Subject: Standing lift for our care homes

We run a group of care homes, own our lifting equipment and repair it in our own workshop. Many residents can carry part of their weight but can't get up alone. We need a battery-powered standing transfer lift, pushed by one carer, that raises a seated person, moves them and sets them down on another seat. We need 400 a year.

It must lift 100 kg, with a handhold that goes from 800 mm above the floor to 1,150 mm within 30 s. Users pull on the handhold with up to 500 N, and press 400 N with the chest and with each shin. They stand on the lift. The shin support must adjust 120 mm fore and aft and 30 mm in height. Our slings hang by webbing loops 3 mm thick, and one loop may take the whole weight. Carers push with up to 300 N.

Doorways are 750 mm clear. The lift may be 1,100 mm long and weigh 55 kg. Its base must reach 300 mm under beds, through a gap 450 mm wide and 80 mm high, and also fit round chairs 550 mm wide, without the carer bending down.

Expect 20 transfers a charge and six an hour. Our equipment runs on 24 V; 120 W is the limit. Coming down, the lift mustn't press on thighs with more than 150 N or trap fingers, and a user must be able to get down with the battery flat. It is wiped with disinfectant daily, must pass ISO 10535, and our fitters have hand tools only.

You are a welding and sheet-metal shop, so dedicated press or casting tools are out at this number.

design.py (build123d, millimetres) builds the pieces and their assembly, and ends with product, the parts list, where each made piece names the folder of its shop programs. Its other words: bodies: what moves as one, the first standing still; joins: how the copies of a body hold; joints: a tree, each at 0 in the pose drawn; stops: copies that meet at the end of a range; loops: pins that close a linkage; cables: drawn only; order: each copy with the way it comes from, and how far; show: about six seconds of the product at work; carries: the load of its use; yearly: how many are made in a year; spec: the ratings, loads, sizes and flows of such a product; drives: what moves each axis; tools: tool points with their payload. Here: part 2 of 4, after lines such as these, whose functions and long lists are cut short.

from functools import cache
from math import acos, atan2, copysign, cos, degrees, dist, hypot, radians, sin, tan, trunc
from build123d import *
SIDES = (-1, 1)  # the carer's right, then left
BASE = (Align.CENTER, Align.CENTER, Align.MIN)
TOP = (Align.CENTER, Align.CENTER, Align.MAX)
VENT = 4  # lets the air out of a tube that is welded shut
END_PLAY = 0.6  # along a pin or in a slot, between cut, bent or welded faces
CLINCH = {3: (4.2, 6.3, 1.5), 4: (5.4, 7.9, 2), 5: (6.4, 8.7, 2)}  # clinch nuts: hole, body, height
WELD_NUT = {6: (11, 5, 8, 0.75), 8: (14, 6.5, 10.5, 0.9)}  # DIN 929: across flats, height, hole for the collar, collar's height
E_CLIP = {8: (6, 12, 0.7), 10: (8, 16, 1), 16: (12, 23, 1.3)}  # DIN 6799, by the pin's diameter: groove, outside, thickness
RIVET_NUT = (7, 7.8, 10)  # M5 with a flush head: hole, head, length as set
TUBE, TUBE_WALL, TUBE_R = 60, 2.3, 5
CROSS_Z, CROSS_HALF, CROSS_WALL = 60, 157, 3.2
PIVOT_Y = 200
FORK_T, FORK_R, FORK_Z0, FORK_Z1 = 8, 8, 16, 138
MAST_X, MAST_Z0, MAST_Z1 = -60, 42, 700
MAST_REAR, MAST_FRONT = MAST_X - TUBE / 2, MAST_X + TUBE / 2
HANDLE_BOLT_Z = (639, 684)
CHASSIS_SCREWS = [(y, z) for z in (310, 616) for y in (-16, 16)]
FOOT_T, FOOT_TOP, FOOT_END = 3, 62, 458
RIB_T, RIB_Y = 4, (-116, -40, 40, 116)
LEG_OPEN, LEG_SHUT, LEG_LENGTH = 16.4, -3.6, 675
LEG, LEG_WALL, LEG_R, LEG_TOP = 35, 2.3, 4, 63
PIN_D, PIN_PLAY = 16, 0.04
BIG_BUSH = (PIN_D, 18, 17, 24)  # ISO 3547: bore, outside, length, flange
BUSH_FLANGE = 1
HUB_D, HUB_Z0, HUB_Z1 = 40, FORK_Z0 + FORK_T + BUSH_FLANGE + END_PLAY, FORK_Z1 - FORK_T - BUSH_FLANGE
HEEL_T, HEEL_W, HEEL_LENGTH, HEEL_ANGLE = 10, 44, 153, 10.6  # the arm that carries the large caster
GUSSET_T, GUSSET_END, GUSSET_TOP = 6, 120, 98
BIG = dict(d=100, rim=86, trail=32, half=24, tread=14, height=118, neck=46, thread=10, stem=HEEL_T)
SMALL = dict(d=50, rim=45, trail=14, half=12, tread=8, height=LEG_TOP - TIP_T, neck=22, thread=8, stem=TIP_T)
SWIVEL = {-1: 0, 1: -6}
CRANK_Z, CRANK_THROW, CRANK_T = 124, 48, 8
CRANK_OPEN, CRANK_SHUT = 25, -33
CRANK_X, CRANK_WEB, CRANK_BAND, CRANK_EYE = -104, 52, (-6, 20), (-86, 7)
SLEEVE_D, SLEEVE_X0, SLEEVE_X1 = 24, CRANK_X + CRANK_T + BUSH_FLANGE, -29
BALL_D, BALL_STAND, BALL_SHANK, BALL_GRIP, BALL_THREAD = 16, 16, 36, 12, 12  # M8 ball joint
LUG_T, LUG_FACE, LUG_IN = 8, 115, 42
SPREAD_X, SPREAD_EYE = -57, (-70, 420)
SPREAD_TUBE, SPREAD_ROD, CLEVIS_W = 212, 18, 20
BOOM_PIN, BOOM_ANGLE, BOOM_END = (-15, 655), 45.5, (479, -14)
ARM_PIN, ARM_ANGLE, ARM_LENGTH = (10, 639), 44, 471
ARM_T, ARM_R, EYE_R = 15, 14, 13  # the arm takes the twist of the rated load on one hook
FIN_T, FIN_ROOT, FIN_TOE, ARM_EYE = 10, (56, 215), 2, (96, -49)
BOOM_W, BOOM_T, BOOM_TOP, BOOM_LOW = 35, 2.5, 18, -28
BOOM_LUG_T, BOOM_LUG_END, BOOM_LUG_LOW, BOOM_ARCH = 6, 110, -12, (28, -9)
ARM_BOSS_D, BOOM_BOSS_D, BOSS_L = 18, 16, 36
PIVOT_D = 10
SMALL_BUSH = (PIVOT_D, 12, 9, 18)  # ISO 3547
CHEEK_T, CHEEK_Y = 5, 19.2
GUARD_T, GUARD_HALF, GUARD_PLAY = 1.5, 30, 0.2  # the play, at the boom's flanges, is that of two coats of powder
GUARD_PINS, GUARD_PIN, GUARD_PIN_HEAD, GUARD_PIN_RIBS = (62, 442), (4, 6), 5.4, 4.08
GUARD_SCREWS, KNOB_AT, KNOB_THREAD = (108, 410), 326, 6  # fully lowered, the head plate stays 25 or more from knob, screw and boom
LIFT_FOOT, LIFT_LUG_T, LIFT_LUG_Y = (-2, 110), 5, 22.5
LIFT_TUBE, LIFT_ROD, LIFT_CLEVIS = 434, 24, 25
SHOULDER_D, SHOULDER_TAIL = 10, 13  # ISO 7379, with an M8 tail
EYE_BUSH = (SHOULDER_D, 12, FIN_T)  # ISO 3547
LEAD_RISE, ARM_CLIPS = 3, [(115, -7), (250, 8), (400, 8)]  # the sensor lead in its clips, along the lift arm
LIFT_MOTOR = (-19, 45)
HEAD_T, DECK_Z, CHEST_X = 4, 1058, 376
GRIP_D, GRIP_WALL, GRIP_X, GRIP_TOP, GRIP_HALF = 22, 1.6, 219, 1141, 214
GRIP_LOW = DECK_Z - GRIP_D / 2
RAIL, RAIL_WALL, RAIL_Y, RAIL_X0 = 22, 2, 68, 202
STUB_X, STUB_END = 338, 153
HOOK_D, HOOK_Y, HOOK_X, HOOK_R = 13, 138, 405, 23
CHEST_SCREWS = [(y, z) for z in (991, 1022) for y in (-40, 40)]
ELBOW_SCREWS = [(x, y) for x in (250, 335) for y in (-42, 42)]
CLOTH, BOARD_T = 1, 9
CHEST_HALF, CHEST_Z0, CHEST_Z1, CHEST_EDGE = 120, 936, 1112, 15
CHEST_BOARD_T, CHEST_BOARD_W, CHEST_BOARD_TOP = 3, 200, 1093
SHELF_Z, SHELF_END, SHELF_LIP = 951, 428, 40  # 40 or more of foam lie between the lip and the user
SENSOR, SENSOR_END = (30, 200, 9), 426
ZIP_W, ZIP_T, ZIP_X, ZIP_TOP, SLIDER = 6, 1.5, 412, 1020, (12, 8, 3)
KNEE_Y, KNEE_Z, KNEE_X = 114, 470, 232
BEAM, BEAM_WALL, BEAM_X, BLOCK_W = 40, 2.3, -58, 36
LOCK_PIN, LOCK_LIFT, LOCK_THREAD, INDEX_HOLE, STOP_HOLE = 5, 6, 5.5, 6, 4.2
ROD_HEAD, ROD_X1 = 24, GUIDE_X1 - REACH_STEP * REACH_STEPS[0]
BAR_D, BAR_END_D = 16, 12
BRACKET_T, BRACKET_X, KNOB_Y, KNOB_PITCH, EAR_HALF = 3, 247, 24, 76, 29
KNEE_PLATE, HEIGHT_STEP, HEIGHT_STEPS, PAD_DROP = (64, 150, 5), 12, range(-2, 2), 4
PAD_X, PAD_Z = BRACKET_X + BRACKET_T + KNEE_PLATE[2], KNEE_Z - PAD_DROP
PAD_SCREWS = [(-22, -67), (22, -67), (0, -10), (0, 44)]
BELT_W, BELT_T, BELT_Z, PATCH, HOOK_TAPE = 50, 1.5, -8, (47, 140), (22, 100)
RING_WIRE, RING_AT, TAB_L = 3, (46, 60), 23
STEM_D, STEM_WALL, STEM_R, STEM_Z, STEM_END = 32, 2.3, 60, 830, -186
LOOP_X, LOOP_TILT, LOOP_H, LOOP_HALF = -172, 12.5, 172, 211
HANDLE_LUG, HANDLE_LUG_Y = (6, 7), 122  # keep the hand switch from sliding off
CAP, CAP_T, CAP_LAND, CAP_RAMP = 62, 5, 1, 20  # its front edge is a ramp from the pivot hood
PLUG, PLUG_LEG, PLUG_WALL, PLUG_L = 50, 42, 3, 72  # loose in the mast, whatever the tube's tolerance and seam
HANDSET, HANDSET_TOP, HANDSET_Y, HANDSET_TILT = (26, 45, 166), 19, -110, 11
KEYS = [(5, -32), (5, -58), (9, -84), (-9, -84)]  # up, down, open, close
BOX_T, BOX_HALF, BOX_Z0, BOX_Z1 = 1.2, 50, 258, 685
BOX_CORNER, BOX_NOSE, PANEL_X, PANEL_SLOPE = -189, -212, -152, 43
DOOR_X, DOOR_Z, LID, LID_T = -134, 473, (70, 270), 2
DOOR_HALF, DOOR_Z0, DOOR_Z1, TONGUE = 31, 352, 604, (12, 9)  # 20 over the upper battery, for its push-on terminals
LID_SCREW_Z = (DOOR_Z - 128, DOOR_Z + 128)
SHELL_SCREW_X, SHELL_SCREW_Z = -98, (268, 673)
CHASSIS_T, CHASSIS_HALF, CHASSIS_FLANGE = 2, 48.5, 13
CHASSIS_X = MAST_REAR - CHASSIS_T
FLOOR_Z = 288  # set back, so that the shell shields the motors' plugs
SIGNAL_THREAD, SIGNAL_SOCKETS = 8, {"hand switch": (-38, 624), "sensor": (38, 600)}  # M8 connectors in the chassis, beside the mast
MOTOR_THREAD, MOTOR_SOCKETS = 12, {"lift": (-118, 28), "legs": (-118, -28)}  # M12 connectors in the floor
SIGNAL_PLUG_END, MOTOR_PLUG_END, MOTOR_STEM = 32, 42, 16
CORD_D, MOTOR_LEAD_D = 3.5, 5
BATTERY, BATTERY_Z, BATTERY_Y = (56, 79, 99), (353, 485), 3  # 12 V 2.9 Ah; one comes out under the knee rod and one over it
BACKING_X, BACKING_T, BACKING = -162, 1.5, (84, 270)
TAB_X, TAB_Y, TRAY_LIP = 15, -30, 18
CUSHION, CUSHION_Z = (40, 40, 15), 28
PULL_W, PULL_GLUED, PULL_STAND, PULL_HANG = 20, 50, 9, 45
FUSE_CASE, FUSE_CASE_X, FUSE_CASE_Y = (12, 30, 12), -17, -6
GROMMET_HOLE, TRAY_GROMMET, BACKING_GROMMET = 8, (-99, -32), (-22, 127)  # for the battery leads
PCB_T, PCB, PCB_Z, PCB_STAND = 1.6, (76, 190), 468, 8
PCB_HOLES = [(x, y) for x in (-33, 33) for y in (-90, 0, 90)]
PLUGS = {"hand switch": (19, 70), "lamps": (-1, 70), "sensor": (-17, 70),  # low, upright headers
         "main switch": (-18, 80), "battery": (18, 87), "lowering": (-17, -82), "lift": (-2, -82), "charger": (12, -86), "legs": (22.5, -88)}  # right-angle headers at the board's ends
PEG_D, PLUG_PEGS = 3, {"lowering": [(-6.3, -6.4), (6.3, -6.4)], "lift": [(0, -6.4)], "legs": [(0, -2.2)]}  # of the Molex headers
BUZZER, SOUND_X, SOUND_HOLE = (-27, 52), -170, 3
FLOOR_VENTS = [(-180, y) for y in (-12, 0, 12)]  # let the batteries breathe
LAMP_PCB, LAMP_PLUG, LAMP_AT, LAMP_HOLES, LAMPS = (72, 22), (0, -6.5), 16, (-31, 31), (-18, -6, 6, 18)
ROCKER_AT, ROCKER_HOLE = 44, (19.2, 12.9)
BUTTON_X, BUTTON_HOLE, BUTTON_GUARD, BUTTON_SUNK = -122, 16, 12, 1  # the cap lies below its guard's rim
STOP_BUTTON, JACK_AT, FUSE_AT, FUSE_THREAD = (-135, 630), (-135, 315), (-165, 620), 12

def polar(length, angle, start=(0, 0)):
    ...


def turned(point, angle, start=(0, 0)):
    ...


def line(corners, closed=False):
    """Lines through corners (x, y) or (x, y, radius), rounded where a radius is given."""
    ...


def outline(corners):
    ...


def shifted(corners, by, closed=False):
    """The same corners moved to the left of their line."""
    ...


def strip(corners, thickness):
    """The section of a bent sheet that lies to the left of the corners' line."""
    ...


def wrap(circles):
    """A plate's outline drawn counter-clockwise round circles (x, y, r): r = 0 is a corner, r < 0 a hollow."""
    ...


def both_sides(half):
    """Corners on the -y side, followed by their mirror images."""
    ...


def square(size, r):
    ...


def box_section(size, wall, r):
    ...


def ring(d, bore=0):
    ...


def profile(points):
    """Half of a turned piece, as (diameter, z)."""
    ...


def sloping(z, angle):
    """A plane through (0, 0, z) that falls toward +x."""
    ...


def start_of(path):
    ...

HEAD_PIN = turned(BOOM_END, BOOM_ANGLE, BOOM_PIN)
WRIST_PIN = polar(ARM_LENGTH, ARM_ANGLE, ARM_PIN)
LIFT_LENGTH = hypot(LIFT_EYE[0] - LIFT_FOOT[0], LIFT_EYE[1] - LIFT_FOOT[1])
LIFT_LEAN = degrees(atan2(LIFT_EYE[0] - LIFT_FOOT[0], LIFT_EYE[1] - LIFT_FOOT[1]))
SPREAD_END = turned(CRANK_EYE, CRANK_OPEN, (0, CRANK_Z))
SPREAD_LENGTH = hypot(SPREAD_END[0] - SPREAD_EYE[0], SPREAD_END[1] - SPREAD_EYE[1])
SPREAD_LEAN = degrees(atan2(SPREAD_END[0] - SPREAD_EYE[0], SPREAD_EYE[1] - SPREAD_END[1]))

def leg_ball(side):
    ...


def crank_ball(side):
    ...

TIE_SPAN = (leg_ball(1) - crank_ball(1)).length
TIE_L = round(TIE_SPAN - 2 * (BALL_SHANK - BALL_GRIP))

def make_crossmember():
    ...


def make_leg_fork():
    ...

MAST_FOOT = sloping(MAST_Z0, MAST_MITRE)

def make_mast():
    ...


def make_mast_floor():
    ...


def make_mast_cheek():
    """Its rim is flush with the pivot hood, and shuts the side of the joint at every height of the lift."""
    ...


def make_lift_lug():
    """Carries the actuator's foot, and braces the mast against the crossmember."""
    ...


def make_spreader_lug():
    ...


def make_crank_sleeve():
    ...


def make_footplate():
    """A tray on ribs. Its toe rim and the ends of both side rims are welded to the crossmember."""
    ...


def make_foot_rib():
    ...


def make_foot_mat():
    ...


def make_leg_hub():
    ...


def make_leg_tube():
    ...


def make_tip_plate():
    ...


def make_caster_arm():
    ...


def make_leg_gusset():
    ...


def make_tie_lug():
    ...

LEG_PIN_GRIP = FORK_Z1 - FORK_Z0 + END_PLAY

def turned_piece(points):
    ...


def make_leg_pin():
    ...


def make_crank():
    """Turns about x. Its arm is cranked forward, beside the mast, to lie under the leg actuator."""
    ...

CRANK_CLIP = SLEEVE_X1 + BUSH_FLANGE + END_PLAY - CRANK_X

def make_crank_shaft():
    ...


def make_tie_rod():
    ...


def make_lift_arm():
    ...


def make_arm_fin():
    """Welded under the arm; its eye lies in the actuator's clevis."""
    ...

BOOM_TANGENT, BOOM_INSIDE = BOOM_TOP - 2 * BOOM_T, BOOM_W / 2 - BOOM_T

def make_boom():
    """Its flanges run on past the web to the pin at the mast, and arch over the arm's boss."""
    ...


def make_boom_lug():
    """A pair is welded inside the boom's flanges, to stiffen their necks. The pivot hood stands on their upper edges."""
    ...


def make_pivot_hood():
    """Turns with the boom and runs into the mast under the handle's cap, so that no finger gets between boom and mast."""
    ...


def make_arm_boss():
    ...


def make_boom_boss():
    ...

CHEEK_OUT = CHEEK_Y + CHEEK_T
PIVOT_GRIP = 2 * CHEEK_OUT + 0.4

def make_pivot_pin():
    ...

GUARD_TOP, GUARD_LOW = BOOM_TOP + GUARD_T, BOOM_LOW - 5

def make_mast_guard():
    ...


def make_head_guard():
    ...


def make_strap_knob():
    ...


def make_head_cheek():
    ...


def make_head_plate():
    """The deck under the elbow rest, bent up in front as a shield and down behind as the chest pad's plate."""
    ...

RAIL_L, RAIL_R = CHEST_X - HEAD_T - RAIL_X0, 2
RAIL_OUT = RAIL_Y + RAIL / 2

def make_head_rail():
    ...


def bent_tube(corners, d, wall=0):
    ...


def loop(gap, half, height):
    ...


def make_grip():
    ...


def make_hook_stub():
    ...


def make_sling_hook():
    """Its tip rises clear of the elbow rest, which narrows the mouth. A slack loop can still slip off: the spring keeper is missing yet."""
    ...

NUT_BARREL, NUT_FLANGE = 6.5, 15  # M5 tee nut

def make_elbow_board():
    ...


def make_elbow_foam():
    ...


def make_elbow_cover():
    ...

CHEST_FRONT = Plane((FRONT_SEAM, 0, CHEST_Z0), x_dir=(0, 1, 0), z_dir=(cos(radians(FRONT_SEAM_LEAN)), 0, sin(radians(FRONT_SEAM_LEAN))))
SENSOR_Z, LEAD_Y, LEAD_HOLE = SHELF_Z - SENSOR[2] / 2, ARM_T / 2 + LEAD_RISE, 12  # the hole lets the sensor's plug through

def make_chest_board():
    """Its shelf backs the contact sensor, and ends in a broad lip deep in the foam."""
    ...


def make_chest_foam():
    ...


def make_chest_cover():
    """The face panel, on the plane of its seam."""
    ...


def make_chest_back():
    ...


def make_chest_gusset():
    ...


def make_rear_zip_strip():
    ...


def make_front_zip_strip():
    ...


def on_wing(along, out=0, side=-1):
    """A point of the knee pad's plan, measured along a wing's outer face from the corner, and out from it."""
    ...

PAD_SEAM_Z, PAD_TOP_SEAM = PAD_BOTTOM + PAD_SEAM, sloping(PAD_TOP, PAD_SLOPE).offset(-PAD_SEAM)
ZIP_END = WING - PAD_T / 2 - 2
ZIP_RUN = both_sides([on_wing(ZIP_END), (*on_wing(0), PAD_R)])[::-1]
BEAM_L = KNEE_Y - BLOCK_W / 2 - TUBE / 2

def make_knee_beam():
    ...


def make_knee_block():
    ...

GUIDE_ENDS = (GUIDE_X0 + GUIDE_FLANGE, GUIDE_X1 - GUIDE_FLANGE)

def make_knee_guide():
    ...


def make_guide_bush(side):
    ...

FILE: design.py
def make_rod_head():
    with BuildPart() as head:
        extrude(Plane.YZ.offset(ROD_X1 - KNEE_X) * square(ROD_HEAD, 1), KNEE_X - ROD_X1 + ROD_HEAD / 2)
        with Locations(Plane.XZ):
            Hole(BAR_END_D / 2 + 0.05)
    return head.part


EAR_OUT = ROD_HEAD / 2 + BRACKET_T
BAR_SHOULDER, BAR_HALF, BAR_TAP = KNEE_Y - EAR_OUT, KNEE_Y + EAR_OUT - 0.5, 14
BAR_END = [(BAR_D, BAR_SHOULDER), (BAR_END_D, BAR_SHOULDER), (BAR_END_D, BAR_HALF - 0.6), (BAR_END_D - 1.2, BAR_HALF), (0, BAR_HALF)]
CROSSBAR = [*[(d, -z) for d, z in BAR_END[::-1]], *BAR_END]


def make_knee_crossbar():
    with BuildPart() as bar:
        revolve(profile(CROSSBAR), Axis.Z)
        with Locations(Plane.XY.offset(BAR_HALF), Plane.YX.offset(BAR_HALF)):
            Hole(3, BAR_TAP)
            Hole(2.5, BAR_TAP + 3)
    return bar.part


def make_knee_bracket():
    """An I that takes the four hand screws; two ears are welded on its waist."""
    wide, tall = KNEE_PLATE[0] / 2, KNOB_PITCH / 2 + 10
    quarter = [(EAR_OUT + 5, 14, 6), (wide, 24, 6), (wide, tall, 8)]
    half = [*[(y, -z, r) for y, z, r in quarter[::-1]], *quarter]
    with BuildPart() as bracket:
        extrude(outline([*half, *[(-y, -z, r) for y, z, r in half]]), BRACKET_T)
        with GridLocations(2 * KNOB_Y, KNOB_PITCH, 2, 2):
            Hole(2.75)
    return bracket.part


def make_knee_ear():
    """A pair is welded on with the rod's head and a shim between them; the crossbar's screw clamps them to the head."""
    foot = BRACKET_X - KNEE_X
    with BuildPart() as ear:
        extrude(wrap([(0, 0, ROD_HEAD / 2), (foot - 4, -EAR_HALF, 0), (foot, -EAR_HALF, 0), (foot, EAR_HALF, 0), (foot - 4, EAR_HALF, 0)]), BRACKET_T)
        Hole(BAR_END_D / 2 + 0.15)
    return ear.part


HEIGHT_HOLES = [(y, PAD_DROP + end * KNOB_PITCH / 2 - k * HEIGHT_STEP) for y in (-KNOB_Y, KNOB_Y) for end in SIDES for k in HEIGHT_STEPS]


def make_knee_plate():
    with BuildPart() as plate:
        with BuildSketch():
            RectangleRounded(*KNEE_PLATE[:2], 4)
        extrude(amount=KNEE_PLATE[2])
        with Locations(*HEIGHT_HOLES):
            Hole(2.5)
        with Locations(*[(*p, KNEE_PLATE[2]) for p in PAD_SCREWS]):
            CounterSinkHole(2.25, 4.48, counter_sink_angle=90)  # ISO 10642 M4
    return plate.part


# ---- Push handle
STEM_PATH = [(MAST_X, MAST_Z1 - 4), (MAST_X, STEM_Z, STEM_R), (STEM_END, STEM_Z)]
LOOP_PATH = loop(STEM_D / 2 - 5, LOOP_HALF, LOOP_H)


def make_handle_stem():
    return bent_tube(STEM_PATH, STEM_D, STEM_WALL)


def make_handle_loop():
    with BuildPart() as handle:
        add(bent_tube(LOOP_PATH, GRIP_D, GRIP_WALL))
        Cylinder(STEM_D / 2, 2 * STEM_D, rotation=(-LOOP_TILT, 0, 0), mode=Mode.SUBTRACT)  # coped to the stem
    return handle.part


def make_handle_lug():
    with BuildPart() as lug:
        extrude(ring(HANDLE_LUG[0]), HANDLE_LUG[1])
    return lug.part


def cap_blank():
    with BuildPart() as blank:
        extrude(square(CAP, 6), CAP_T)
        Hole(STEM_D / 2 + 0.15)
    return blank.part


def make_handle_cap():
    with BuildPart() as cap:
        add(cap_blank())
        split(bisect_by=sloping(CAP_LAND + CAP / 2 * tan(radians(CAP_RAMP)), CAP_RAMP), keep=Keep.BOTTOM)
    return cap.part


def make_handle_plug():
    """A channel, open toward the boom, that goes down over the pivot hood."""
    half, r = PLUG / 2, 2 * PLUG_WALL
    with BuildPart() as plug:
        extrude(Plane.XY.offset(MAST_Z1 - PLUG_L) * strip([(PLUG_LEG - half, half), (-half, half, r), (-half, -half, r), (PLUG_LEG - half, -half)], PLUG_WALL), PLUG_L)
        with Locations(Plane.XZ.offset(PLUG / 2)), Locations(*[(0, z) for z in HANDLE_BOLT_Z]):
            Hole(WELD_NUT[8][2] / 2, PLUG_WALL + 1)
    return plug.part


# ---- Control box
BOX_PLAN = [(MAST_REAR, BOX_HALF), (BOX_CORNER, BOX_HALF, 11.5), (BOX_NOSE, 0, 100), (BOX_CORNER, -BOX_HALF, 11.5), (MAST_REAR, -BOX_HALF)]
PANEL_R = 3
ROOF = [polar(90, 180 + PANEL_SLOPE, (PANEL_X, BOX_Z1)), (PANEL_X, BOX_Z1, PANEL_R), (MAST_REAR, BOX_Z1)]
# On the sloping panel's underside: x across, y up the slope, from the ridge
PANEL = Plane((PANEL_X, 0, BOX_Z1), x_dir=(0, -1, 0), z_dir=(-sin(radians(PANEL_SLOPE)), 0, cos(radians(PANEL_SLOPE))))


def make_box_shell():
    wall = Shell.extrude(Plane.XY.offset(BOX_Z0) * line(BOX_PLAN), (0, 0, BOX_Z1 - BOX_Z0 + 1))
    below_roof = Solid.extrude(Plane.XZ.offset(TUBE) * outline([*ROOF[:2], (0, BOX_Z1), (0, 0), (ROOF[0][0], 0)]), (0, 2 * TUBE, 0))
    near, far = Plane.XZ.offset(BOX_HALF), Plane.XZ.offset(-BOX_HALF)
    with BuildPart() as shell:
        add(Solid.thicken(Shell([(f & below_roof).faces()[0] for f in wall.faces()]), BOX_T))
        half = [(DOOR_HALF, DOOR_Z0, 3), (DOOR_HALF, DOOR_Z1, 3), (TONGUE[0] / 2, DOOR_Z1, 3), (TONGUE[0] / 2, DOOR_Z1 - TONGUE[1], 3)]  # the tongue takes the lid's upper nut
        extrude(near * Pos(DOOR_X, 0) * outline([*half, *[(-x, z, r) for x, z, r in half[::-1]]]), 2 * BOX_T, both=True, mode=Mode.SUBTRACT)
        corners = [(SHELL_SCREW_X, z) for z in SHELL_SCREW_Z]
        sound = [polar(6 * (k > 0), 60 * k + 30, (SOUND_X, PCB_Z + BUZZER[1])) for k in range(7)]
        for side, d, places in [(near, 3.6, corners), (far, 3.6, corners), (near, CLINCH[3][0], [(DOOR_X, z) for z in LID_SCREW_Z]),
                                (far, BUTTON_HOLE + 0.2, [STOP_BUTTON]), (far, 8.2, [JACK_AT]), (far, FUSE_THREAD + 0.2, [FUSE_AT]), (far, SOUND_HOLE, sound)]:
            with Locations(side), Locations(*places):
                Hole(d / 2, 2 * BOX_T)
    return shell.part


def panel_face(inset, start):
    """The box's plan as it falls on the sloping panel, from `start` below the ridge."""
    column = Solid.extrude(outline(shifted(BOX_PLAN, inset)), (0, 0, 2 * BOX_Z1))
    return ((PANEL * outline([(-TUBE, -start), (-TUBE, -100), (TUBE, -100), (TUBE, -start)])) & column).faces()[0]


def make_box_top():
    tangent = PANEL_R * tan(radians(PANEL_SLOPE / 2))
    with BuildPart() as top:
        extrude(Plane.XZ * strip([polar(tangent, 180 + PANEL_SLOPE, ROOF[1]), *ROOF[1:]], BOX_T), BOX_HALF, both=True)
        extrude(panel_face(0, tangent), BOX_T, dir=PANEL.z_dir)
        with Locations((BUTTON_X, 0, BOX_Z1)):
            Hole(BUTTON_HOLE / 2 + 0.1, 2 * BOX_T)
        with Locations(PANEL):
            with Locations((0, -ROCKER_AT)):
                Box(*ROCKER_HOLE[::-1], 4 * BOX_T, mode=Mode.SUBTRACT)
            with Locations(*[(x, -LAMP_AT) for x in LAMP_HOLES + LAMPS]):
                Hole(2.1, 2 * BOX_T)
    return top.part


FOIL_T = 0.5


def make_panel_foil():
    """It is unbroken over the lamps, which shine through clear windows in it, and seals their holes and the standoffs."""
    with BuildPart() as foil:
        extrude(PANEL.to_local_coords(panel_face(7, 4)), FOIL_T, dir=(0, 0, 1))
        with Locations((0, -ROCKER_AT)):
            Box(15.6, 21.6, 4 * FOIL_T, mode=Mode.SUBTRACT)
    return foil.part


def make_box_lid():
    with BuildPart() as lid:
        with BuildSketch():
            RectangleRounded(*LID, 3)
        extrude(amount=LID_T)
        with Locations(*[(0, z - DOOR_Z) for z in LID_SCREW_Z]):
            Hole(1.8)
    return lid.part


def make_box_chassis():
    tip, r = MAST_REAR - CHASSIS_FLANGE, 2 * CHASSIS_T
    with BuildPart() as chassis:
        extrude(Plane.XY.offset(BOX_Z0 + CHASSIS_T) * strip([(tip, -CHASSIS_HALF), (MAST_REAR, -CHASSIS_HALF, r), (MAST_REAR, CHASSIS_HALF, r), (tip, CHASSIS_HALF)], CHASSIS_T), BOX_Z1 - BOX_Z0 - 3)
        with Locations(Plane.XZ), Locations(*[(SHELL_SCREW_X, z) for z in SHELL_SCREW_Z]):
            Hole(CLINCH[3][0] / 2)
        for d, places in [(5.5, CHASSIS_SCREWS), (SIGNAL_THREAD + 0.2, SIGNAL_SOCKETS.values())]:
            with Locations(Plane.YZ.offset(MAST_REAR)), Locations(*places):
                Hole(d / 2, 2 * CHASSIS_T)
    return chassis.part


def make_box_floor():
    """Its tongue lies between the flanges of the chassis."""
    (_, half, _), *nose, _ = shifted(BOX_PLAN, BOX_T + 0.3)
    step, inside = MAST_REAR - CHASSIS_FLANGE - 0.5, CHASSIS_HALF - CHASSIS_T - 0.2
    with BuildPart() as floor:
        extrude(outline([*both_sides([(step, -half), (step, -inside), (CHASSIS_X, -inside, CHASSIS_T)]), *nose]), CHASSIS_T)
        with Locations(*MOTOR_SOCKETS.values()):
            Hole(MOTOR_STEM / 2 + 0.1)
        with Locations(*FLOOR_VENTS):
            Hole(VENT / 2)
    return floor.part


def make_battery_tray():
    """The battery slides in from the lid's side, under a lip that holds it down."""
    r = 2 * CHASSIS_T
    far, top = BATTERY_Y + BATTERY[1] / 2 + CHASSIS_T, BATTERY[2] + r
    with BuildPart() as tray:
        section = strip([(-BACKING[0] / 2, -CHASSIS_T), (far, -CHASSIS_T, r), (far, top, r), (far - TRAY_LIP, top)], CHASSIS_T)
        extrude(Plane.YZ.offset(BACKING_X) * section, CHASSIS_X - BACKING_X)
        with Locations(TRAY_GROMMET):
            Hole(GROMMET_HOLE / 2, 2 * CHASSIS_T)
    return tray.part


def make_board_backing():
    with BuildPart() as backing:
        with BuildSketch():
            RectangleRounded(*BACKING, 3)
        extrude(amount=BACKING_T)
        with Locations(*PCB_HOLES):
            Hole(2.1)
        with Locations(BACKING_GROMMET):
            Hole(GROMMET_HOLE / 2)
    return backing.part


def make_pull_tab():
    """Glued on top of the battery; its tail hangs free behind the lid."""
    face, top = -BATTERY[1] / 2, BATTERY[2]
    with BuildPart() as tab:
        extrude(Plane.YZ * strip([(face - PULL_STAND, top - PULL_HANG), (face - PULL_STAND, top, 6), (face + PULL_GLUED, top)], BELT_T), PULL_W / 2, both=True)
    return tab.part


def make_battery_cushion():
    with BuildPart() as cushion:
        with BuildSketch():
            RectangleRounded(*CUSHION[:2], 3)
        extrude(amount=CUSHION[2])
    return cushion.part


def circuit_board(size, holes):
    with BuildPart() as board:
        with BuildSketch():
            Rectangle(*size)
            with Locations(*holes):
                Circle(1.6, mode=Mode.SUBTRACT)
        extrude(amount=PCB_T)
    return board.part


def make_control_board():
    with BuildPart() as board:
        add(circuit_board(PCB, PCB_HOLES))
        for name, pegs in PLUG_PEGS.items():
            with Locations(PLUGS[name]), Locations(*pegs):
                Hole(PEG_D / 2)
    return board.part


def make_lamp_board():
    return circuit_board(LAMP_PCB, [(x, 0) for x in LAMP_HOLES])


# ---- Bought units
def make_lift_actuator():
    """Along z from its foot eye: worm housing, crosswise motor, guide tube with the limit switch channel and its cap."""
    with BuildPart() as case:
        revolve(profile([(0, 0), (26, 0), (26, 17), (44, 22, 3), (44, 85, 4), (34, 100), (34, LIFT_TUBE - 6), (38, LIFT_TUBE - 6), (38, LIFT_TUBE, 1.5),
                         (LIFT_ROD + 0.1, LIFT_TUBE), (LIFT_ROD + 0.1, 130), (0, 130)]), Axis.Z)
        extrude(Plane.XY.offset(80) * outline([(-23, -8, 4), (-14, -8), (-14, 8), (-23, 8, 4)]), LIFT_TUBE - 80)
        extrude(Plane.XY.offset(LIFT_TUBE) * outline([(-27, -10, 5), (-14, -10), (-14, 10), (-27, 10, 5)]), -6)
        extrude(Plane.XY.offset(130) * outline([(14, -12), (29, -12, 4), (29, 12, 4), (14, 12)]), 85)
        with Locations(Plane.XZ.offset(12)), Locations((21, 165), (21, 205)):  # the screws of the switch cover
            Cylinder(2.8, 1.6, align=BASE)
        with Locations(Plane.XZ):
            Cylinder(14, 2 * LIFT_LUG_Y - 1)
            with Locations(LIFT_MOTOR):
                with Locations((0, 0, 18)):
                    Cylinder(12, 52, align=TOP)
                with Locations((0, 0, -34)):
                    Cylinder(28, 106, align=TOP)
            Hole(5.05)
        with BuildSketch(Plane.XZ.offset(18)), Locations(LIFT_MOTOR):  # the worm's end takes a 6 mm key, to wind the boom down without power
            RegularPolygon(3, 6, major_radius=False)
        extrude(amount=-8, mode=Mode.SUBTRACT)
    return case.part


def clevis_rod(d, length, width, plate, pin, reach):
    """An actuator's rod below its slotted eye, whose pin lies along y."""
    with BuildPart() as rod:
        Cylinder(d / 2, length, align=TOP)
        with Locations(Plane.XZ):
            Cylinder(d / 2 + 1, width)
            Hole(pin / 2 + 0.05)
        Box(2 * d, plate + END_PLAY, 2 * reach, mode=Mode.SUBTRACT)
    return rod.part


def make_lift_rod():
    return clevis_rod(LIFT_ROD, 320, LIFT_CLEVIS, FIN_T, SHOULDER_D, 34)


def make_leg_actuator():
    """Hangs along -z from its clevis: gear housing, motor beside the guide tube."""
    motor_y = -43
    plan = [(-22, 24, 12), (-22, motor_y - 23, 20), (22, motor_y - 23, 20), (22, 24, 12)]
    with BuildPart() as case:
        extrude(Plane.XY.offset(-22) * outline(plan), -46)
        fillet(case.edges().group_by(Axis.Z)[-1], 3)
        extrude(Plane.XY.offset(-34) * (outline(plan) - outline(shifted(plan, 0.8, closed=True))), -1, mode=Mode.SUBTRACT)  # the seam of its lid
        with Locations(*[(x, y, -22) for x in (-14, 14) for y in (motor_y - 8, 15)]):  # the lid's sunk screws
            Hole(3.5, 4)
            with Locations((0, 0, -4)):
                Cylinder(2.7, 2.4, align=BASE)
        with Locations((0, motor_y, -68)):
            Cylinder(21, 92, align=TOP)
        fillet(case.edges().group_by(Axis.Z)[0], 4)
        with Locations((0, 0, -11)):
            Box(CLEVIS_W, 20, 22)
        with Locations(Plane.YZ):
            Cylinder(10, CLEVIS_W)
            Hole(4.05)
        Box(CRANK_T + END_PLAY, 30, 34, mode=Mode.SUBTRACT)
        add(make_leg_actuator_tube(), mode=Mode.SUBTRACT)
    return case.part


def make_leg_actuator_tube():
    """A fluted profile; its collar lies inside the gear housing, below the lid's seam."""
    with BuildPart() as tube:
        revolve(profile([(0, -50), (38, -50), (38, -56), (32, -56), (32, 6 - SPREAD_TUBE), (35, 6 - SPREAD_TUBE), (35, -SPREAD_TUBE, 2),
                         (SPREAD_ROD + 0.1, -SPREAD_TUBE), (SPREAD_ROD + 0.1, -72), (0, -72)]), Axis.Z)
        with BuildSketch(Plane.XY.offset(6 - SPREAD_TUBE)), PolarLocations(16.5, 8):
            Circle(2)
        extrude(amount=SPREAD_TUBE - 74, mode=Mode.SUBTRACT)
    return tube.part


def make_leg_rod():
    return clevis_rod(SPREAD_ROD, 165, CLEVIS_W, CRANK_T, 8, 24)


def caster_stem(c):
    h, pin = c["height"], c["thread"]
    return turned_piece([(0, h - c["d"] / 4), (pin, h - c["d"] / 4), (pin, h - 4), (c["neck"] - 2, h - 4), (c["neck"] - 2, h), (pin, h), (pin, h + c["stem"]), (0, h + c["stem"])])


def caster_housing(c):
    r, axle = c["d"] / 2, Plane.XZ.shift_origin((-c["trail"], 0, c["d"] / 2))
    with BuildPart() as housing:
        with Locations(axle):
            Cylinder(r * 0.94, 2 * c["half"] - 0.6)
        with Locations((0, 0, r)):
            Cylinder(c["neck"] / 2, c["height"] - 4 - r, align=BASE)
        extrude(Plane.XY.offset(c["height"] - 4 - c["d"] / 20) * ring(c["neck"] + 2, c["neck"] - 1.6), -1, mode=Mode.SUBTRACT)  # the seam of the swivel's cap
        with Locations((0, 0, c["height"])):
            Hole(c["thread"] / 2 + 0.05, c["d"] / 4 + 1)
        with Locations(axle):
            Hole(r / 10 + 0.05)
    return housing.part


def caster_wheel(c):
    """Both dished wheel centres, with their domed caps, on one axle along z."""
    rim, out, cap = c["rim"], c["half"] + c["tread"], 0.34 * c["d"]
    half = [(c["d"] / 10, c["half"]), (rim, c["half"]), (rim, out), (rim - 4, out + 1.2), (cap + 2, out - 0.5), (cap + 2, out - 2), (cap, out - 2), (cap, out), (cap / 2, out + 1.6, cap / 2), (0, out + 1.6)]
    return turned_piece([*[(d, -z, *r) for d, z, *r in half[::-1]], *half])


def caster_tyre(c):
    rim, w, r = c["rim"], c["tread"] / 2, c["d"] / 40
    return turned_piece([(rim, -w), (c["d"], -w, r), (c["d"], w, r), (rim, w)])


def make_brake_pedal():
    """About the large caster's axle: a shoe round the housing's back, and the tongue for the foot."""
    r, half = BIG["d"] * 0.47, BIG["half"] - 1
    with BuildPart() as pedal:
        with BuildSketch(Plane.XZ):
            Circle(r + 3)
            add(outline([(0, 0), polar(2 * r, 143), (-2 * r, 0), polar(2 * r, 240)]), mode=Mode.INTERSECT)
        extrude(amount=half, both=True)
        extrude(Plane.XY.offset(-2) * wrap([(-r + 4, half, 0), (-68 + half, 0, half), (-r + 4, -half, 0)]), 8)
        with Locations(Plane.XZ):
            Hole(r)
        fillet(pedal.edges().filter_by(GeomType.LINE).filter_by(lambda e: e.length < 4 and abs(e.center().Z) > r / 2), 8)
    return pedal.part


def make_ball_stud():
    with BuildPart() as stud:
        Sphere(BALL_D / 2)
        with Locations((0, 0, -BALL_STAND)):
            Cylinder(4, BALL_STAND, align=BASE)
            Cylinder(4, BALL_THREAD, align=TOP)
        with BuildSketch(Plane.XY.offset(-BALL_STAND)):
            RegularPolygon(6, 6, major_radius=False)
        extrude(amount=4)
    return stud.part


def make_ball_socket():
    """Its shank, tapped M8, lies along +x."""
    with BuildPart() as socket:
        Cylinder(12.5, 9)
        with Locations(Plane.YZ.offset(BALL_SHANK)):
            Cylinder(6.25, BALL_SHANK - 13, align=TOP)
            Cylinder(4.4, BALL_SHANK - 9, align=TOP)
            Hole(4, BALL_GRIP + 4)
        Sphere(BALL_D / 2 + 0.03, mode=Mode.SUBTRACT)
    return socket.part


def flanged_bush(bore, d, length, flange):
    return turned_piece([(bore, -BUSH_FLANGE), (flange, -BUSH_FLANGE), (flange, 0), (d, 0), (d, length - 1.6), (d - 0.6, length - BUSH_FLANGE), (bore, length - BUSH_FLANGE)])


def make_lock_body():
    return turned_piece([(LOCK_PIN + 0.1, -LOCK_THREAD), (10, -LOCK_THREAD), (10, 0), (14, 0), (14, 14), (12, 16), (LOCK_PIN + 0.1, 16), (LOCK_PIN + 0.1, 12), (8.1, 12), (8.1, 12 - LOCK_LIFT - 3), (LOCK_PIN + 0.1, 12 - LOCK_LIFT - 3)])


def make_lock_lever():
    with BuildPart() as lever:
        revolve(profile([(0, -14), (4, -14), (LOCK_PIN, -13.5), (LOCK_PIN, 3), (8, 3), (8, 6), (LOCK_PIN, 6), (LOCK_PIN, 16), (0, 16)]), Axis.Z)
        extrude(Plane.XZ * outline([(8, 16, 2), (8, 26, 4), (-30, 26, 1.4), (-30, 23, 1.4), (-10, 22), (-7, 16)]), 6, both=True)
    return lever.part


def make_hand_screw():
    return turned_piece([(0, -8), (4.2, -8), (5, -7.6), (5, 0), (10, 0), (10, 4), (20, 4, 1), (20, 11, 2.5), (0, 11)])


def make_hand_switch():
    """About the handle's top bar, which lies along y."""
    deep, wide, tall = HANDSET
    with BuildPart() as body:
        with BuildSketch(Plane.YZ.offset(-14)), Locations((0, HANDSET_TOP - tall / 2)):
            RectangleRounded(wide, tall, 12)
        extrude(amount=-deep)
        fillet([e for end in body.faces().filter_by(Axis.X) for e in end.edges()], 3)
        with Locations(Plane.YZ.offset(-14 - deep)), Locations(*KEYS):
            Cylinder(6.5, 1.5, align=TOP)
        with Locations((-14 - deep / 2, 0, HANDSET_TOP - tall)):
            Cone(4, 9, 40, align=TOP)
        for below in (16, 22, 28):  # the ribs of the cord's sleeve
            extrude(Pos(-14 - deep / 2, 0, HANDSET_TOP - tall - below) * ring(18, 7), -2, mode=Mode.SUBTRACT)
    return body.part


def make_key_foil():
    deep, wide, tall = HANDSET
    with BuildPart() as foil:
        with BuildSketch(Plane.YZ.offset(-14 - deep)):
            with Locations((0, HANDSET_TOP - tall / 2)):
                RectangleRounded(wide - 6, tall - 6, 9)
            with Locations(*KEYS):
                Circle(6.6, mode=Mode.SUBTRACT)
        extrude(amount=-FOIL_T)
    return foil.part


def make_switch_hook():
    r, past = GRIP_D / 2, 16  # it wraps the bar a little past its widest point
    with BuildPart() as hook:
        extrude(Plane.XZ * strip([(-r, -30), (-r, r, r), (r * tan(radians(45 + past / 2)), r, r), (*turned((r, -1.5), -past), 4), (r + 6, -38)], 3), 8, both=True)
    return hook.part


def make_battery():
    with BuildPart() as battery:
        Box(*BATTERY, align=BASE)
        fillet(battery.edges().filter_by(Axis.Y).group_by(Axis.Z)[-1] + battery.edges().filter_by(Axis.X).group_by(Axis.Z)[0], 2)
        with Locations((0, TAB_Y, BATTERY[2])), GridLocations(2 * TAB_X, 0, 2, 1):
            Box(4.8, 0.8, 6, align=BASE)  # 4.8 mm tabs
    return battery.part


def make_rocker_switch():
    with BuildPart() as switch:
        Box(19, 12.7, 11, align=TOP)
        Box(7.8, 4.8, 17.1, align=TOP)
        Box(21, 15, 2, align=BASE)
        extrude(Plane.XZ * outline([(-8.3, 2), (8.3, 2), (8.3, 5.1), (-8.3, 3)]), 5, both=True)
    return switch.part


def make_button_guard():
    with BuildPart() as guard:
        with BuildSketch():
            RectangleRounded(22, 28, 3)
        extrude(amount=BUTTON_GUARD)
        Cylinder(BUTTON_HOLE / 2, 26, align=TOP)
        with Locations((0, 0, 3)):
            Box(18.2, 24.2, BUTTON_GUARD, align=BASE, mode=Mode.SUBTRACT)
    return guard.part


def make_button_cap():
    with BuildPart() as cap:
        with Locations((0, 0, 3)):
            Box(18, 24, BUTTON_GUARD - BUTTON_SUNK - 3, align=BASE)
        fillet(cap.edges().group_by(Axis.Z)[-1], 1)
    return cap.part


def make_stop_button():
    return turned_piece([(0, -30), (BUTTON_HOLE, -30), (BUTTON_HOLE, 0), (22, 0), (22, 5), (14, 5), (14, 12), (30, 12), (30, 19, 4), (0, 21)])


def make_charging_socket():
    return turned_piece([(0, -13), (6.5, -13), (6.5, -8), (8, -8), (8, 0), (10, 0), (10, 2), (5.6, 2), (5.6, -7), (0, -7)])


def make_main_fuse():
    return turned_piece([(0, -24), (8, -24), (8, -18), (FUSE_THREAD, -18), (FUSE_THREAD, 0), (15, 0), (15, 3), (11, 3), (11, 9, 1), (0, 9)])


def make_battery_fuse():
    with BuildPart() as case:
        Box(*FUSE_CASE, align=BASE)
        fillet(case.edges().group_by(Axis.Z)[-1], 2)
    return case.part


# The connectors' pins and keys are left out
def make_signal_socket():
    d = SIGNAL_THREAD
    return turned_piece([(0, -10), (d, -10), (d, 0), (11, 0), (11, 2), (d, 2), (d, 8), (0, 8)])


def make_signal_plug():
    d = SIGNAL_THREAD
    return turned_piece([(0, 8), (d, 8), (d, 3), (11, 3), (11, 11), (9.5, 11), (9.5, 22), (5.5, SIGNAL_PLUG_END), (0, SIGNAL_PLUG_END)])


def make_motor_socket():
    d = MOTOR_THREAD
    return turned_piece([(0, -12), (MOTOR_STEM, -12), (MOTOR_STEM, 0), (20, 0), (20, 4), (d, 4), (d, -4), (0, -4)])


def make_motor_plug():
    d = MOTOR_THREAD
    return turned_piece([(0, -4), (d, -4), (d, 5), (15, 5), (15, 15), (13, 15), (13, 30), (7.5, MOTOR_PLUG_END), (0, MOTOR_PLUG_END)])


def make_grommet():
    t, bore = CHASSIS_T, 5.5
    return turned_piece([(bore, 1.5), (11, 1.5, 0.7), (11, 0), (GROMMET_HOLE, 0), (GROMMET_HOLE, -t), (11, -t), (11, -t - 1.5, 0.7), (bore, -t - 1.5)])


def make_cable_clip():
    with BuildPart() as clip:
        Box(12, 12, 1, align=BASE)
        with Locations(Plane.YZ), Locations((0, LEAD_RISE)):
            Cylinder(2.8, 8)
            Hole(CORD_D / 2)
            Box(2.6, 4, 12, align=(Align.CENTER, Align.MIN, Align.CENTER), mode=Mode.SUBTRACT)
    return clip.part


def round_plug(d, wall):
    rib = d - 2 * wall + 0.08  # its ribs, as squeezed by the tube
    return turned_piece([(0, 2.5), (d, 2.5, 1.5), (d, 0), (rib, 0), (rib, -5.5), (rib - 1, -6), (rib - 3, -6), (rib - 3, 0), (0, 0)])


def square_plug(size, wall, r):
    with BuildPart() as plug:
        extrude(square(size, r), 2.5)
        extrude(box_section(size - 2 * wall, 2, max(r - wall, 0)), -10)
    return plug.part


def make_contact_sensor():
    with BuildPart() as sensor:
        Box(SENSOR[0], SENSOR[1], SENSOR[2], align=(Align.MAX, Align.CENTER, Align.CENTER))
    return sensor.part


# A zip fills the gap between its two panels; its tapes, which are sewn behind them, are left out
def make_chest_zip():
    side = [(CHEST_HALF, ZIP_TOP), (CHEST_HALF, CHEST_Z0, CHEST_EDGE), (-CHEST_HALF, CHEST_Z0, CHEST_EDGE), (-CHEST_HALF, ZIP_TOP)]
    with BuildPart() as zip_:
        extrude(Plane.YZ.offset(ZIP_X) * strip(shifted(side, -CLOTH), ZIP_T), ZIP_W / 2, both=True)
        with Locations(Plane((ZIP_X, CHEST_HALF, ZIP_TOP - SLIDER[0]), x_dir=(0, 0, 1), z_dir=(0, 1, 0))):
            Box(*SLIDER, align=BASE)
    return zip_.part

def make_knee_zip():
    with BuildPart() as zip_:
        extrude(Plane.XY.offset(PAD_SEAM_Z) * strip(shifted(ZIP_RUN, CLOTH - ZIP_T), ZIP_T), ZIP_W)
        with Locations(Pos(0, 0, PAD_SEAM_Z + ZIP_W / 2) * wing_place(ZIP_END - SLIDER[0], 1)):
            Box(*SLIDER, align=BASE)
    return zip_.part


def make_belt_ring():
    x, y = (RING_AT[1] - RING_AT[0]) / 2, BELT_W / 2 + 2
    path = line([(x, -y, 2), (x, y, 2), (-x, y, 2), (-x, -y, 2)], closed=True)
    with BuildPart() as belt_ring:
        sweep(start_of(path) * ring(RING_WIRE), path)
    return belt_ring.part


# ---- Standard parts
BUTTON_HEAD = {3: (5.7, 1.65), 4: (7.6, 2.2), 5: (9.5, 2.75), 6: (10.5, 3.3), 8: (14, 4.4)}  # ISO 7380
CAP_HEAD = {4: 7}  # ISO 4762
NUT_FLATS = {4: 7, 8: 13, 12: 18, 16: 19}


def screw(d, length, head):
    """head: its outline as (diameter, z), from the shank to the top."""
    with BuildPart() as piece:
        revolve(profile([(0, -length), (0.8 * d, -length), (d, 0.1 * d - length), *head, (0, head[-1][1])]), Axis.Z)
        with BuildSketch(Plane.XY.offset(head[-1][1])):
            RegularPolygon(0.31 * d, 6, major_radius=False)
        extrude(amount=-0.35 * d, mode=Mode.SUBTRACT)
    return piece.part


@cache
def button_screw(d, length):
    across, high = BUTTON_HEAD[d]
    return screw(d, length, [(d, 0), (across, 0), (across, 0.15 * high), (0.85 * across, 0.6 * high), (0.45 * across, high)])


@cache
def cap_screw(d, length):
    return screw(d, length, [(d, 0), (CAP_HEAD[d], 0), (CAP_HEAD[d], 0.9 * d), (CAP_HEAD[d] - 0.2 * d, d)])


@cache
def countersunk_screw(d, length):
    return screw(d, length, [(d, -0.62 * d), (2.24 * d, 0)])


def shoulder_screw(length):
    d = SHOULDER_D - PIN_PLAY
    return screw(8, length + SHOULDER_TAIL, [(8, -length), (d, -length), (d, 0), (16, 0), (16, 6.3), (14.6, 7)])


@cache
def nut(d, high, collar=0, flats=None):
    flats = flats or NUT_FLATS[d]
    with BuildPart() as piece:
        with BuildSketch():
            RegularPolygon(flats / 2, 6, major_radius=False)
        extrude(amount=high)
        Cylinder(flats * 0.45, high + collar, align=BASE)
        Hole(d / 2)
    return piece.part


def weld_nut(d):
    flats, high, hole, collar = WELD_NUT[d]
    with BuildPart() as piece:
        add(nut(d, high, flats=flats))
        extrude(ring(hole - 0.1, d), -collar)
    return piece.part


def washer(bore, d, thickness):
    with BuildPart() as piece:
        extrude(ring(d, bore), thickness)
    return piece.part


def e_clip(groove, d, thickness):
    with BuildPart() as clip:
        extrude(ring(d, groove), thickness)
        Box(d, 0.85 * groove, 4, align=(Align.MIN, Align.CENTER, Align.CENTER), mode=Mode.SUBTRACT)
    return clip.part


def make_clevis_pin():
    d, groove, z0, z1 = 7.95, E_CLIP[8][0], CLEVIS_W + 0.2, CLEVIS_W + 0.25 + E_CLIP[8][2]
    return turned_piece([(0, -2), (11, -2), (12, -1.5), (12, 0), (d, 0), (d, z0), (groove, z0), (groove, z1), (d, z1), (d, z1 + 1.5), (d - 1, z1 + 2), (0, z1 + 2)])


def make_guard_pin():
    """Its ribbed neck and its head are pressed flush into the guard before that is coated."""
    (d, length), head, ribs = GUARD_PIN, GUARD_PIN_HEAD, GUARD_PIN_RIBS
    return turned_piece([(0, -length), (d - 1, -length), (d, 1 - length), (d, -GUARD_T), (ribs, -GUARD_T), (ribs, (ribs - head) / 2), (head, 0), (0, 0)])


def make_tee_nut():
    return turned_piece([(5, -8), (NUT_BARREL, -8), (NUT_BARREL, 0), (NUT_FLANGE, 0), (NUT_FLANGE, 1), (5, 1)])


@cache
def clinch_nut(d):
    shank, body, high = CLINCH[d]
    return turned_piece([(d, -0.9), (shank, -0.9), (shank, 0), (body, 0), (body, high), (d, high)])


def make_rivet_nut():
    """As set, with its bulge behind the mast's wall."""
    d, head, length = RIVET_NUT
    bulge = [(d, -TUBE_WALL - 1.4), (d + 2.5, -TUBE_WALL - 1.4), (d + 2.5, -TUBE_WALL), (d, -TUBE_WALL)]
    return turned_piece([(5, -length), (d, -length), *bulge, (d, (d - head) / 2), (head, 0), (5.6, 0), (5.6, -TUBE_WALL), (5, -TUBE_WALL)])


# ---- Places
X, Y, Z = Vector(1, 0, 0), Vector(0, 1, 0), Vector(0, 0, 1)


def at(origin, z_dir=Z, x_dir=None):
    return Plane(origin=origin, x_dir=x_dir, z_dir=z_dir).location


def upright(y):
    """A plate drawn in (x, z), from y toward -y."""
    return Plane.XZ.offset(-y).location


def cheek_place(side):
    return upright(side * (CHEEK_Y + CHEEK_T / 2) + CHEEK_T / 2)


def leg_place(side):
    return Pos(0, side * PIVOT_Y) * Rot(0, 0, side * LEG_OPEN)


def heel_place(side):
    return leg_place(side) * Rot(0, 0, 180 - side * HEEL_ANGLE)


def big_caster(side):
    return Pos((heel_place(side) * Pos(HEEL_LENGTH, 0)).position) * Rot(0, 0, SWIVEL[side])


def small_caster(side):
    return leg_place(side) * Pos(LEG_LENGTH, 0) * Rot(0, 0, 180)


def axle(caster, c):
    return caster * Pos(-c["trail"], 0, c["d"] / 2) * Rot(90, 0, 0)


def tie_end(side, end):
    """A ball joint's socket: on the crank (end = -1) or on the leg (1), its shank toward the other."""
    here, there = (crank_ball(side), leg_ball(side))[::-end]
    way = (there - here).normalized()
    return at(here, -X + way * way.X, way)


def stud_place(side, end):
    return at(crank_ball(side), -X) if end < 0 else heel_place(side) * at((LUG_FACE + BALL_STAND, side * LUG_IN, CRANK_Z), X)


def pad_place(side):
    return Pos(PAD_X, side * KNEE_Y, PAD_Z)


def belt_place(side):
    return pad_place(side) * Pos(0, 0, BELT_Z) * Rot(90 + side * 90, 0, 0)


def wing_place(along, side):
    """On a wing's outer face: x along the wing, y upright, z outward."""
    a, b, c = (Vector(*on_wing(along + dx, dz, side)) for dx, dz in ((0, 0), (1, 0), (0, 1)))
    return at(a, c - a, b - a)


CRANK = Pos(CRANK_X, 0, CRANK_Z) * Rot(CRANK_OPEN, 0, 0)
SPREADER = Pos(SPREAD_X, *SPREAD_EYE) * Rot(SPREAD_LEAN, 0, 0)
BOOM = Pos(BOOM_PIN[0], 0, BOOM_PIN[1]) * Rot(0, -BOOM_ANGLE, 0)
ARM = Pos(ARM_PIN[0], 0, ARM_PIN[1]) * Rot(0, -ARM_ANGLE, 0)
LIFT = Pos(LIFT_FOOT[0], 0, LIFT_FOOT[1]) * Rot(0, LIFT_LEAN, 0)
LOOP = Pos(LOOP_X, 0, STEM_Z) * Rot(0, LOOP_TILT, 0) * Plane.YZ.location
HANDSET_AT = Pos((LOOP * Pos(HANDSET_Y, LOOP_H)).position) * Rot(0, HANDSET_TILT, 0)
BACKING_AT = at((BACKING_X, 0, PCB_Z), -X, -Y)
LAMP_BOARD_AT = PANEL.location * Pos(0, -LAMP_AT, BOX_T - PCB_STAND - PCB_T)
PIVOTS = [Vector(x, 0, z) for x, z in (ARM_PIN, WRIST_PIN, BOOM_PIN, HEAD_PIN)]
BATTERY_X = BACKING_X + BATTERY[0] / 2
BATTERIES = [Pos(BATTERY_X, BATTERY_Y, z) for z in BATTERY_Z]
SOCKETS = {**{name: at((MAST_REAR, *p), X) for name, p in SIGNAL_SOCKETS.items()}, **{name: at((*p, FLOOR_Z), -Z) for name, p in MOTOR_SOCKETS.items()}}
MAST_CLIP, SHELF_CLIP = at((MAST_FRONT - 12, TUBE / 2, SIGNAL_SOCKETS["sensor"][1]), Y, X), at((SENSOR_END - SENSOR[0] - 7, LEAD_Y, SHELF_Z), -Z, X)
CLIPS = [*[ARM * at((x, ARM_T / 2, z), Y, X) for x, z in ARM_CLIPS], MAST_CLIP, SHELF_CLIP]
GROMMETS = [Pos(*TRAY_GROMMET, BATTERY_Z[1]), BACKING_AT * Pos(*BACKING_GROMMET, CHASSIS_T)]
FOOT_GRIP = 2 * (LIFT_LUG_Y + LIFT_LUG_T)
LIFT_NUTS = [LIFT * at((0, FOOT_GRIP / 2, 0), Y), LIFT * at((0, -LIFT_CLEVIS / 2, LIFT_LENGTH), -Y)]
ENDS = [(side, end) for side in SIDES for end in SIDES]

if __name__ == "__main__":
    def copies(piece, places):
        return [place * piece for place in places]

    def pair(piece, place):
        return [place(side) * piece for side in SIDES]

    big_bush, thin_nut = flanged_bush(*BIG_BUSH), nut(8, 4)
    standoff = washer(3, 4.2, PCB_STAND)
    assembly = Compound(children=[
        Pos(0, 0, CROSS_Z) * make_crossmember(),  # Crossmember-1
        *pair(make_leg_fork(), lambda s: Pos(0, s * PIVOT_Y) * Rot(0, 0, 90 - s * 90)),  # Leg fork
        Pos(MAST_X, 0) * make_mast(),  # Mast-1
        cheek_place(-1) * make_mast_cheek(),  # Right mast cheek-1
        cheek_place(1) * make_mast_cheek(),  # Left mast cheek-1
        *pair(make_lift_lug(), lambda s: upright(s * (LIFT_LUG_Y + LIFT_LUG_T / 2) + LIFT_LUG_T / 2)),  # Lift lug
        Plane.YZ.offset(SPREAD_X - CRANK_T / 2).location * make_spreader_lug(),  # Spreader lug-1
        at((SLEEVE_X0, 0, CRANK_Z), X) * make_crank_sleeve(),  # Crank sleeve-1
        *pair(make_knee_beam(), lambda s: Pos(BEAM_X, s * (TUBE + BEAM_L) / 2, KNEE_Z)),  # Knee beam
        *pair(make_knee_block(), lambda s: Pos(BEAM_X, s * KNEE_Y, KNEE_Z)),  # Knee block
        *pair(make_knee_guide(), lambda s: Pos(0, s * KNEE_Y, KNEE_Z)),  # Knee guide
        *copies(make_guide_bush(-1), [at((x, -KNEE_Y, KNEE_Z), -end * X) for x, end in zip(GUIDE_ENDS, SIDES)]),  # Guide bush
        *copies(make_guide_bush(1), [at((x, KNEE_Y, KNEE_Z), -end * X) for x, end in zip(GUIDE_ENDS, SIDES)]),  # Floating bush
        Location() * make_footplate(),  # Footplate-1
        *copies(make_foot_rib(), [upright(y + RIB_T / 2) for y in RIB_Y]),  # Foot rib
        Pos(0, 0, FOOT_TOP) * make_foot_mat(),  # Foot mat-1
        Pos(MAST_X, 0) * MAST_FOOT.location * make_mast_floor(),  # Mast floor-1

        *pair(make_leg_hub(), lambda s: leg_place(s) * Pos(0, 0, HUB_Z0)),  # Leg hub
        *pair(make_leg_tube(), lambda s: leg_place(s) * Pos(0, 0, LEG_TOP - LEG / 2)),  # Leg tube
        *pair(make_tip_plate(), lambda s: leg_place(s) * Pos(LEG_LENGTH, 0, SMALL["height"])),  # Tip plate
        *pair(make_leg_gusset(), lambda s: leg_place(s) * upright(GUSSET_T / 2)),  # Leg gusset
        *pair(make_caster_arm(), lambda s: heel_place(s) * Pos(0, 0, BIG["height"])),  # Caster arm
        *pair(make_tie_lug(), lambda s: heel_place(s) * at((LUG_FACE - (1 + s) * LUG_T / 2, 0, 0), s * X, s * Y)),  # Tie lug
        *copies(big_bush, [leg_place(s) * end for s in SIDES for end in (Pos(0, 0, HUB_Z0), at((0, 0, HUB_Z1), -Z))]),  # Leg bush
        *pair(make_leg_pin(), lambda s: at((0, s * PIVOT_Y, FORK_Z1), -Z)),  # Leg pin
        *copies(e_clip(*E_CLIP[PIN_D]), [*[at((0, s * PIVOT_Y, FORK_Z1 - LEG_PIN_GRIP), -Z, -s * Y) for s in SIDES], at((CRANK_X + CRANK_CLIP, 0, CRANK_Z), X, -Z)]),  # Pin clip
        *pair(caster_stem(BIG), big_caster),  # Large caster stem
        *pair(caster_housing(BIG), big_caster),  # Large caster housing
        *pair(make_brake_pedal(), lambda s: big_caster(s) * Pos(-BIG["trail"], 0, BIG["d"] / 2)),  # Brake pedal
        *pair(caster_wheel(BIG), lambda s: axle(big_caster(s), BIG)),  # Large wheel
        *copies(caster_tyre(BIG), [axle(big_caster(s), BIG) * Pos(0, 0, e * (BIG["half"] + BIG["tread"] / 2)) for s, e in ENDS]),  # Large tyre
        *pair(caster_stem(SMALL), small_caster),  # Small caster stem
        *pair(caster_housing(SMALL), small_caster),  # Small caster housing
        *pair(caster_wheel(SMALL), lambda s: axle(small_caster(s), SMALL)),  # Small wheel
        *copies(caster_tyre(SMALL), [axle(small_caster(s), SMALL) * Pos(0, 0, e * (SMALL["half"] + SMALL["tread"] / 2)) for s, e in ENDS]),  # Small tyre

        CRANK * make_crank(),  # Crank-1
        CRANK * at((0, 0, 0), X) * make_crank_shaft(),  # Crank shaft-1
        *copies(big_bush, [at((SLEEVE_X0, 0, CRANK_Z), X), at((SLEEVE_X1, 0, CRANK_Z), -X)]),  # Crank bush
        *copies(make_ball_stud(), [stud_place(s, e) for s, e in ENDS]),  # Ball stud
        *copies(thin_nut, [stud_place(s, e) * at((0, 0, -BALL_STAND - (CRANK_T if e < 0 else LUG_T)), -Z) for s, e in ENDS]),  # Stud nut
        *copies(make_ball_socket(), [tie_end(s, e) for s, e in ENDS]),  # Ball socket
        *copies(thin_nut, [tie_end(s, e) * at((BALL_SHANK, 0, 0), X) for s, e in ENDS]),  # Jam nut
        *pair(make_tie_rod(), lambda s: tie_end(s, -1) * at(((TIE_SPAN - TIE_L) / 2, 0, 0), X)),  # Tie rod
        SPREADER * make_leg_actuator(),  # Leg actuator-1
        SPREADER * make_leg_actuator_tube(),  # Leg actuator tube-1
        SPREADER * at((0, 0, -SPREAD_LENGTH), -Z, Y) * make_leg_rod(),  # Leg actuator rod-1
        *copies(make_clevis_pin(), [at((SPREAD_X - CLEVIS_W / 2, *p), X) for p in (SPREAD_EYE, SPREAD_END)]),  # Clevis pin
        *copies(e_clip(*E_CLIP[8]), [at((SPREAD_X + CLEVIS_W / 2 + 0.2, *p), X, Y) for p in (SPREAD_EYE, SPREAD_END)]),  # Clevis clip

        ARM * upright(ARM_T / 2) * make_lift_arm(),  # Lift arm-1
        ARM * upright(FIN_T / 2) * make_arm_fin(),  # Arm fin-1
        *copies(make_arm_boss(), [at(p - Y * BOSS_L / 2, Y) for p in PIVOTS[:2]]),  # Arm boss
        ARM * upright(FIN_T / 2) * Pos(*ARM_EYE) * washer(*EYE_BUSH),  # Eye bush-1
        *copies(make_cable_clip(), CLIPS),  # Cable clip
        BOOM * make_boom(),  # Boom-1
        *pair(make_boom_lug(), lambda s: BOOM * upright(s * (BOOM_INSIDE - BOOM_LUG_T / 2) + BOOM_LUG_T / 2)),  # Boom lug
        *copies(make_boom_boss(), [at(p - Y * BOSS_L / 2, Y) for p in PIVOTS[2:]]),  # Boom boss
        BOOM * make_pivot_hood(),  # Pivot hood-1
        *copies(flanged_bush(*SMALL_BUSH), [at(p + s * Y * BOSS_L / 2, -s * Y) for p in PIVOTS for s in SIDES]),  # Pivot bush
        *copies(make_pivot_pin(), [at(p + Y * CHEEK_OUT, -Y) for p in PIVOTS]),  # Pivot pin
        *copies(e_clip(*E_CLIP[PIVOT_D]), [at(p + Y * (CHEEK_OUT - PIVOT_GRIP), -Y, mouth) for p, mouth in zip(PIVOTS, (-X, X, -Z, X))]),  # Pivot clip
        BOOM * make_mast_guard(),  # Mast guard-1
        BOOM * make_head_guard(),  # Head guard-1
        *copies(make_guard_pin(), [BOOM * Pos(x, 0, GUARD_TOP) for x in GUARD_PINS]),  # Guard pin
        *copies(clinch_nut(4), [BOOM * at((x, 0, BOOM_TOP - BOOM_T), -Z) for x in GUARD_SCREWS]),  # Guard nut
        *copies(button_screw(4, 6), [BOOM * Pos(x, 0, GUARD_TOP) for x in GUARD_SCREWS]),  # Guard screw
        BOOM * Pos(KNOB_AT, 0, BOOM_TOP) * make_strap_knob(),  # Strap knob-1
        BOOM * at((KNOB_AT, 0, BOOM_TOP - BOOM_T), -Z, X) * weld_nut(KNOB_THREAD),  # Knob nut-1
        LIFT * make_lift_actuator(),  # Lift actuator-1
        LIFT * Pos(0, 0, LIFT_LENGTH) * make_lift_rod(),  # Lift actuator rod-1
        LIFT * at((0, -FOOT_GRIP / 2, 0), -Y) * shoulder_screw(FOOT_GRIP),  # Foot bolt-1
        LIFT * at((0, LIFT_CLEVIS / 2, LIFT_LENGTH), Y) * shoulder_screw(LIFT_CLEVIS),  # Eye bolt-1
        *copies(washer(8.4, 16, 1.6), LIFT_NUTS),  # Lift washer
        *copies(nut(8, 6.8, 2.4), [place * Pos(0, 0, 1.6) for place in LIFT_NUTS]),  # Lift nut

        Location() * make_head_plate(),  # Head plate-1
        cheek_place(-1) * make_head_cheek(),  # Right head cheek-1
        cheek_place(1) * make_head_cheek(),  # Left head cheek-1
        *pair(make_head_rail(), lambda s: at((RAIL_X0, s * RAIL_Y, GRIP_LOW), X, Y)),  # Head rail
        *pair(square_plug(RAIL, RAIL_WALL, RAIL_R), lambda s: at((RAIL_X0, s * RAIL_Y, GRIP_LOW), -X, Y)),  # Rail plug
        at((GRIP_X, 0, GRIP_LOW), X, Y) * make_grip(),  # Grip-1
        *pair(make_hook_stub(), lambda s: at((STUB_X, s * RAIL_OUT, GRIP_LOW), s * Y, X)),  # Hook stub
        *pair(make_sling_hook(), lambda s: Pos(0, 0, GRIP_LOW) * upright(s * HOOK_Y)),  # Sling hook
        *pair(round_plug(GRIP_D, TUBE_WALL), lambda s: at((STUB_X, s * STUB_END, GRIP_LOW), s * Y)),  # Stub plug
        Pos(0, 0, DECK_Z) * make_elbow_board(),  # Elbow board-1
        Pos(0, 0, DECK_Z) * make_elbow_foam(),  # Elbow foam-1
        Pos(0, 0, DECK_Z) * make_elbow_cover(),  # Elbow cover-1
        Location() * make_chest_board(),  # Chest board-1
        *copies(clinch_nut(5), [at((CHEST_X + CLOTH + CHEST_BOARD_T, *p), X) for p in CHEST_SCREWS]),  # Chest nut
        Location() * make_chest_foam(),  # Chest foam-1
        Pos(SENSOR_END, 0, SENSOR_Z) * make_contact_sensor(),  # Contact sensor-1
        CHEST_FRONT.location * make_chest_cover(),  # Chest cover-1
        Location() * make_chest_gusset(),  # Chest gusset-1
        Location() * make_rear_zip_strip(),  # Rear zip strip-1
        Location() * make_front_zip_strip(),  # Front zip strip-1
        Location() * make_chest_back(),  # Chest back-1
        Location() * make_chest_zip(),  # Chest zip-1
        *copies(make_tee_nut(), [Pos(*p, DECK_Z + BOARD_T) for p in ELBOW_SCREWS]),  # Tee nut
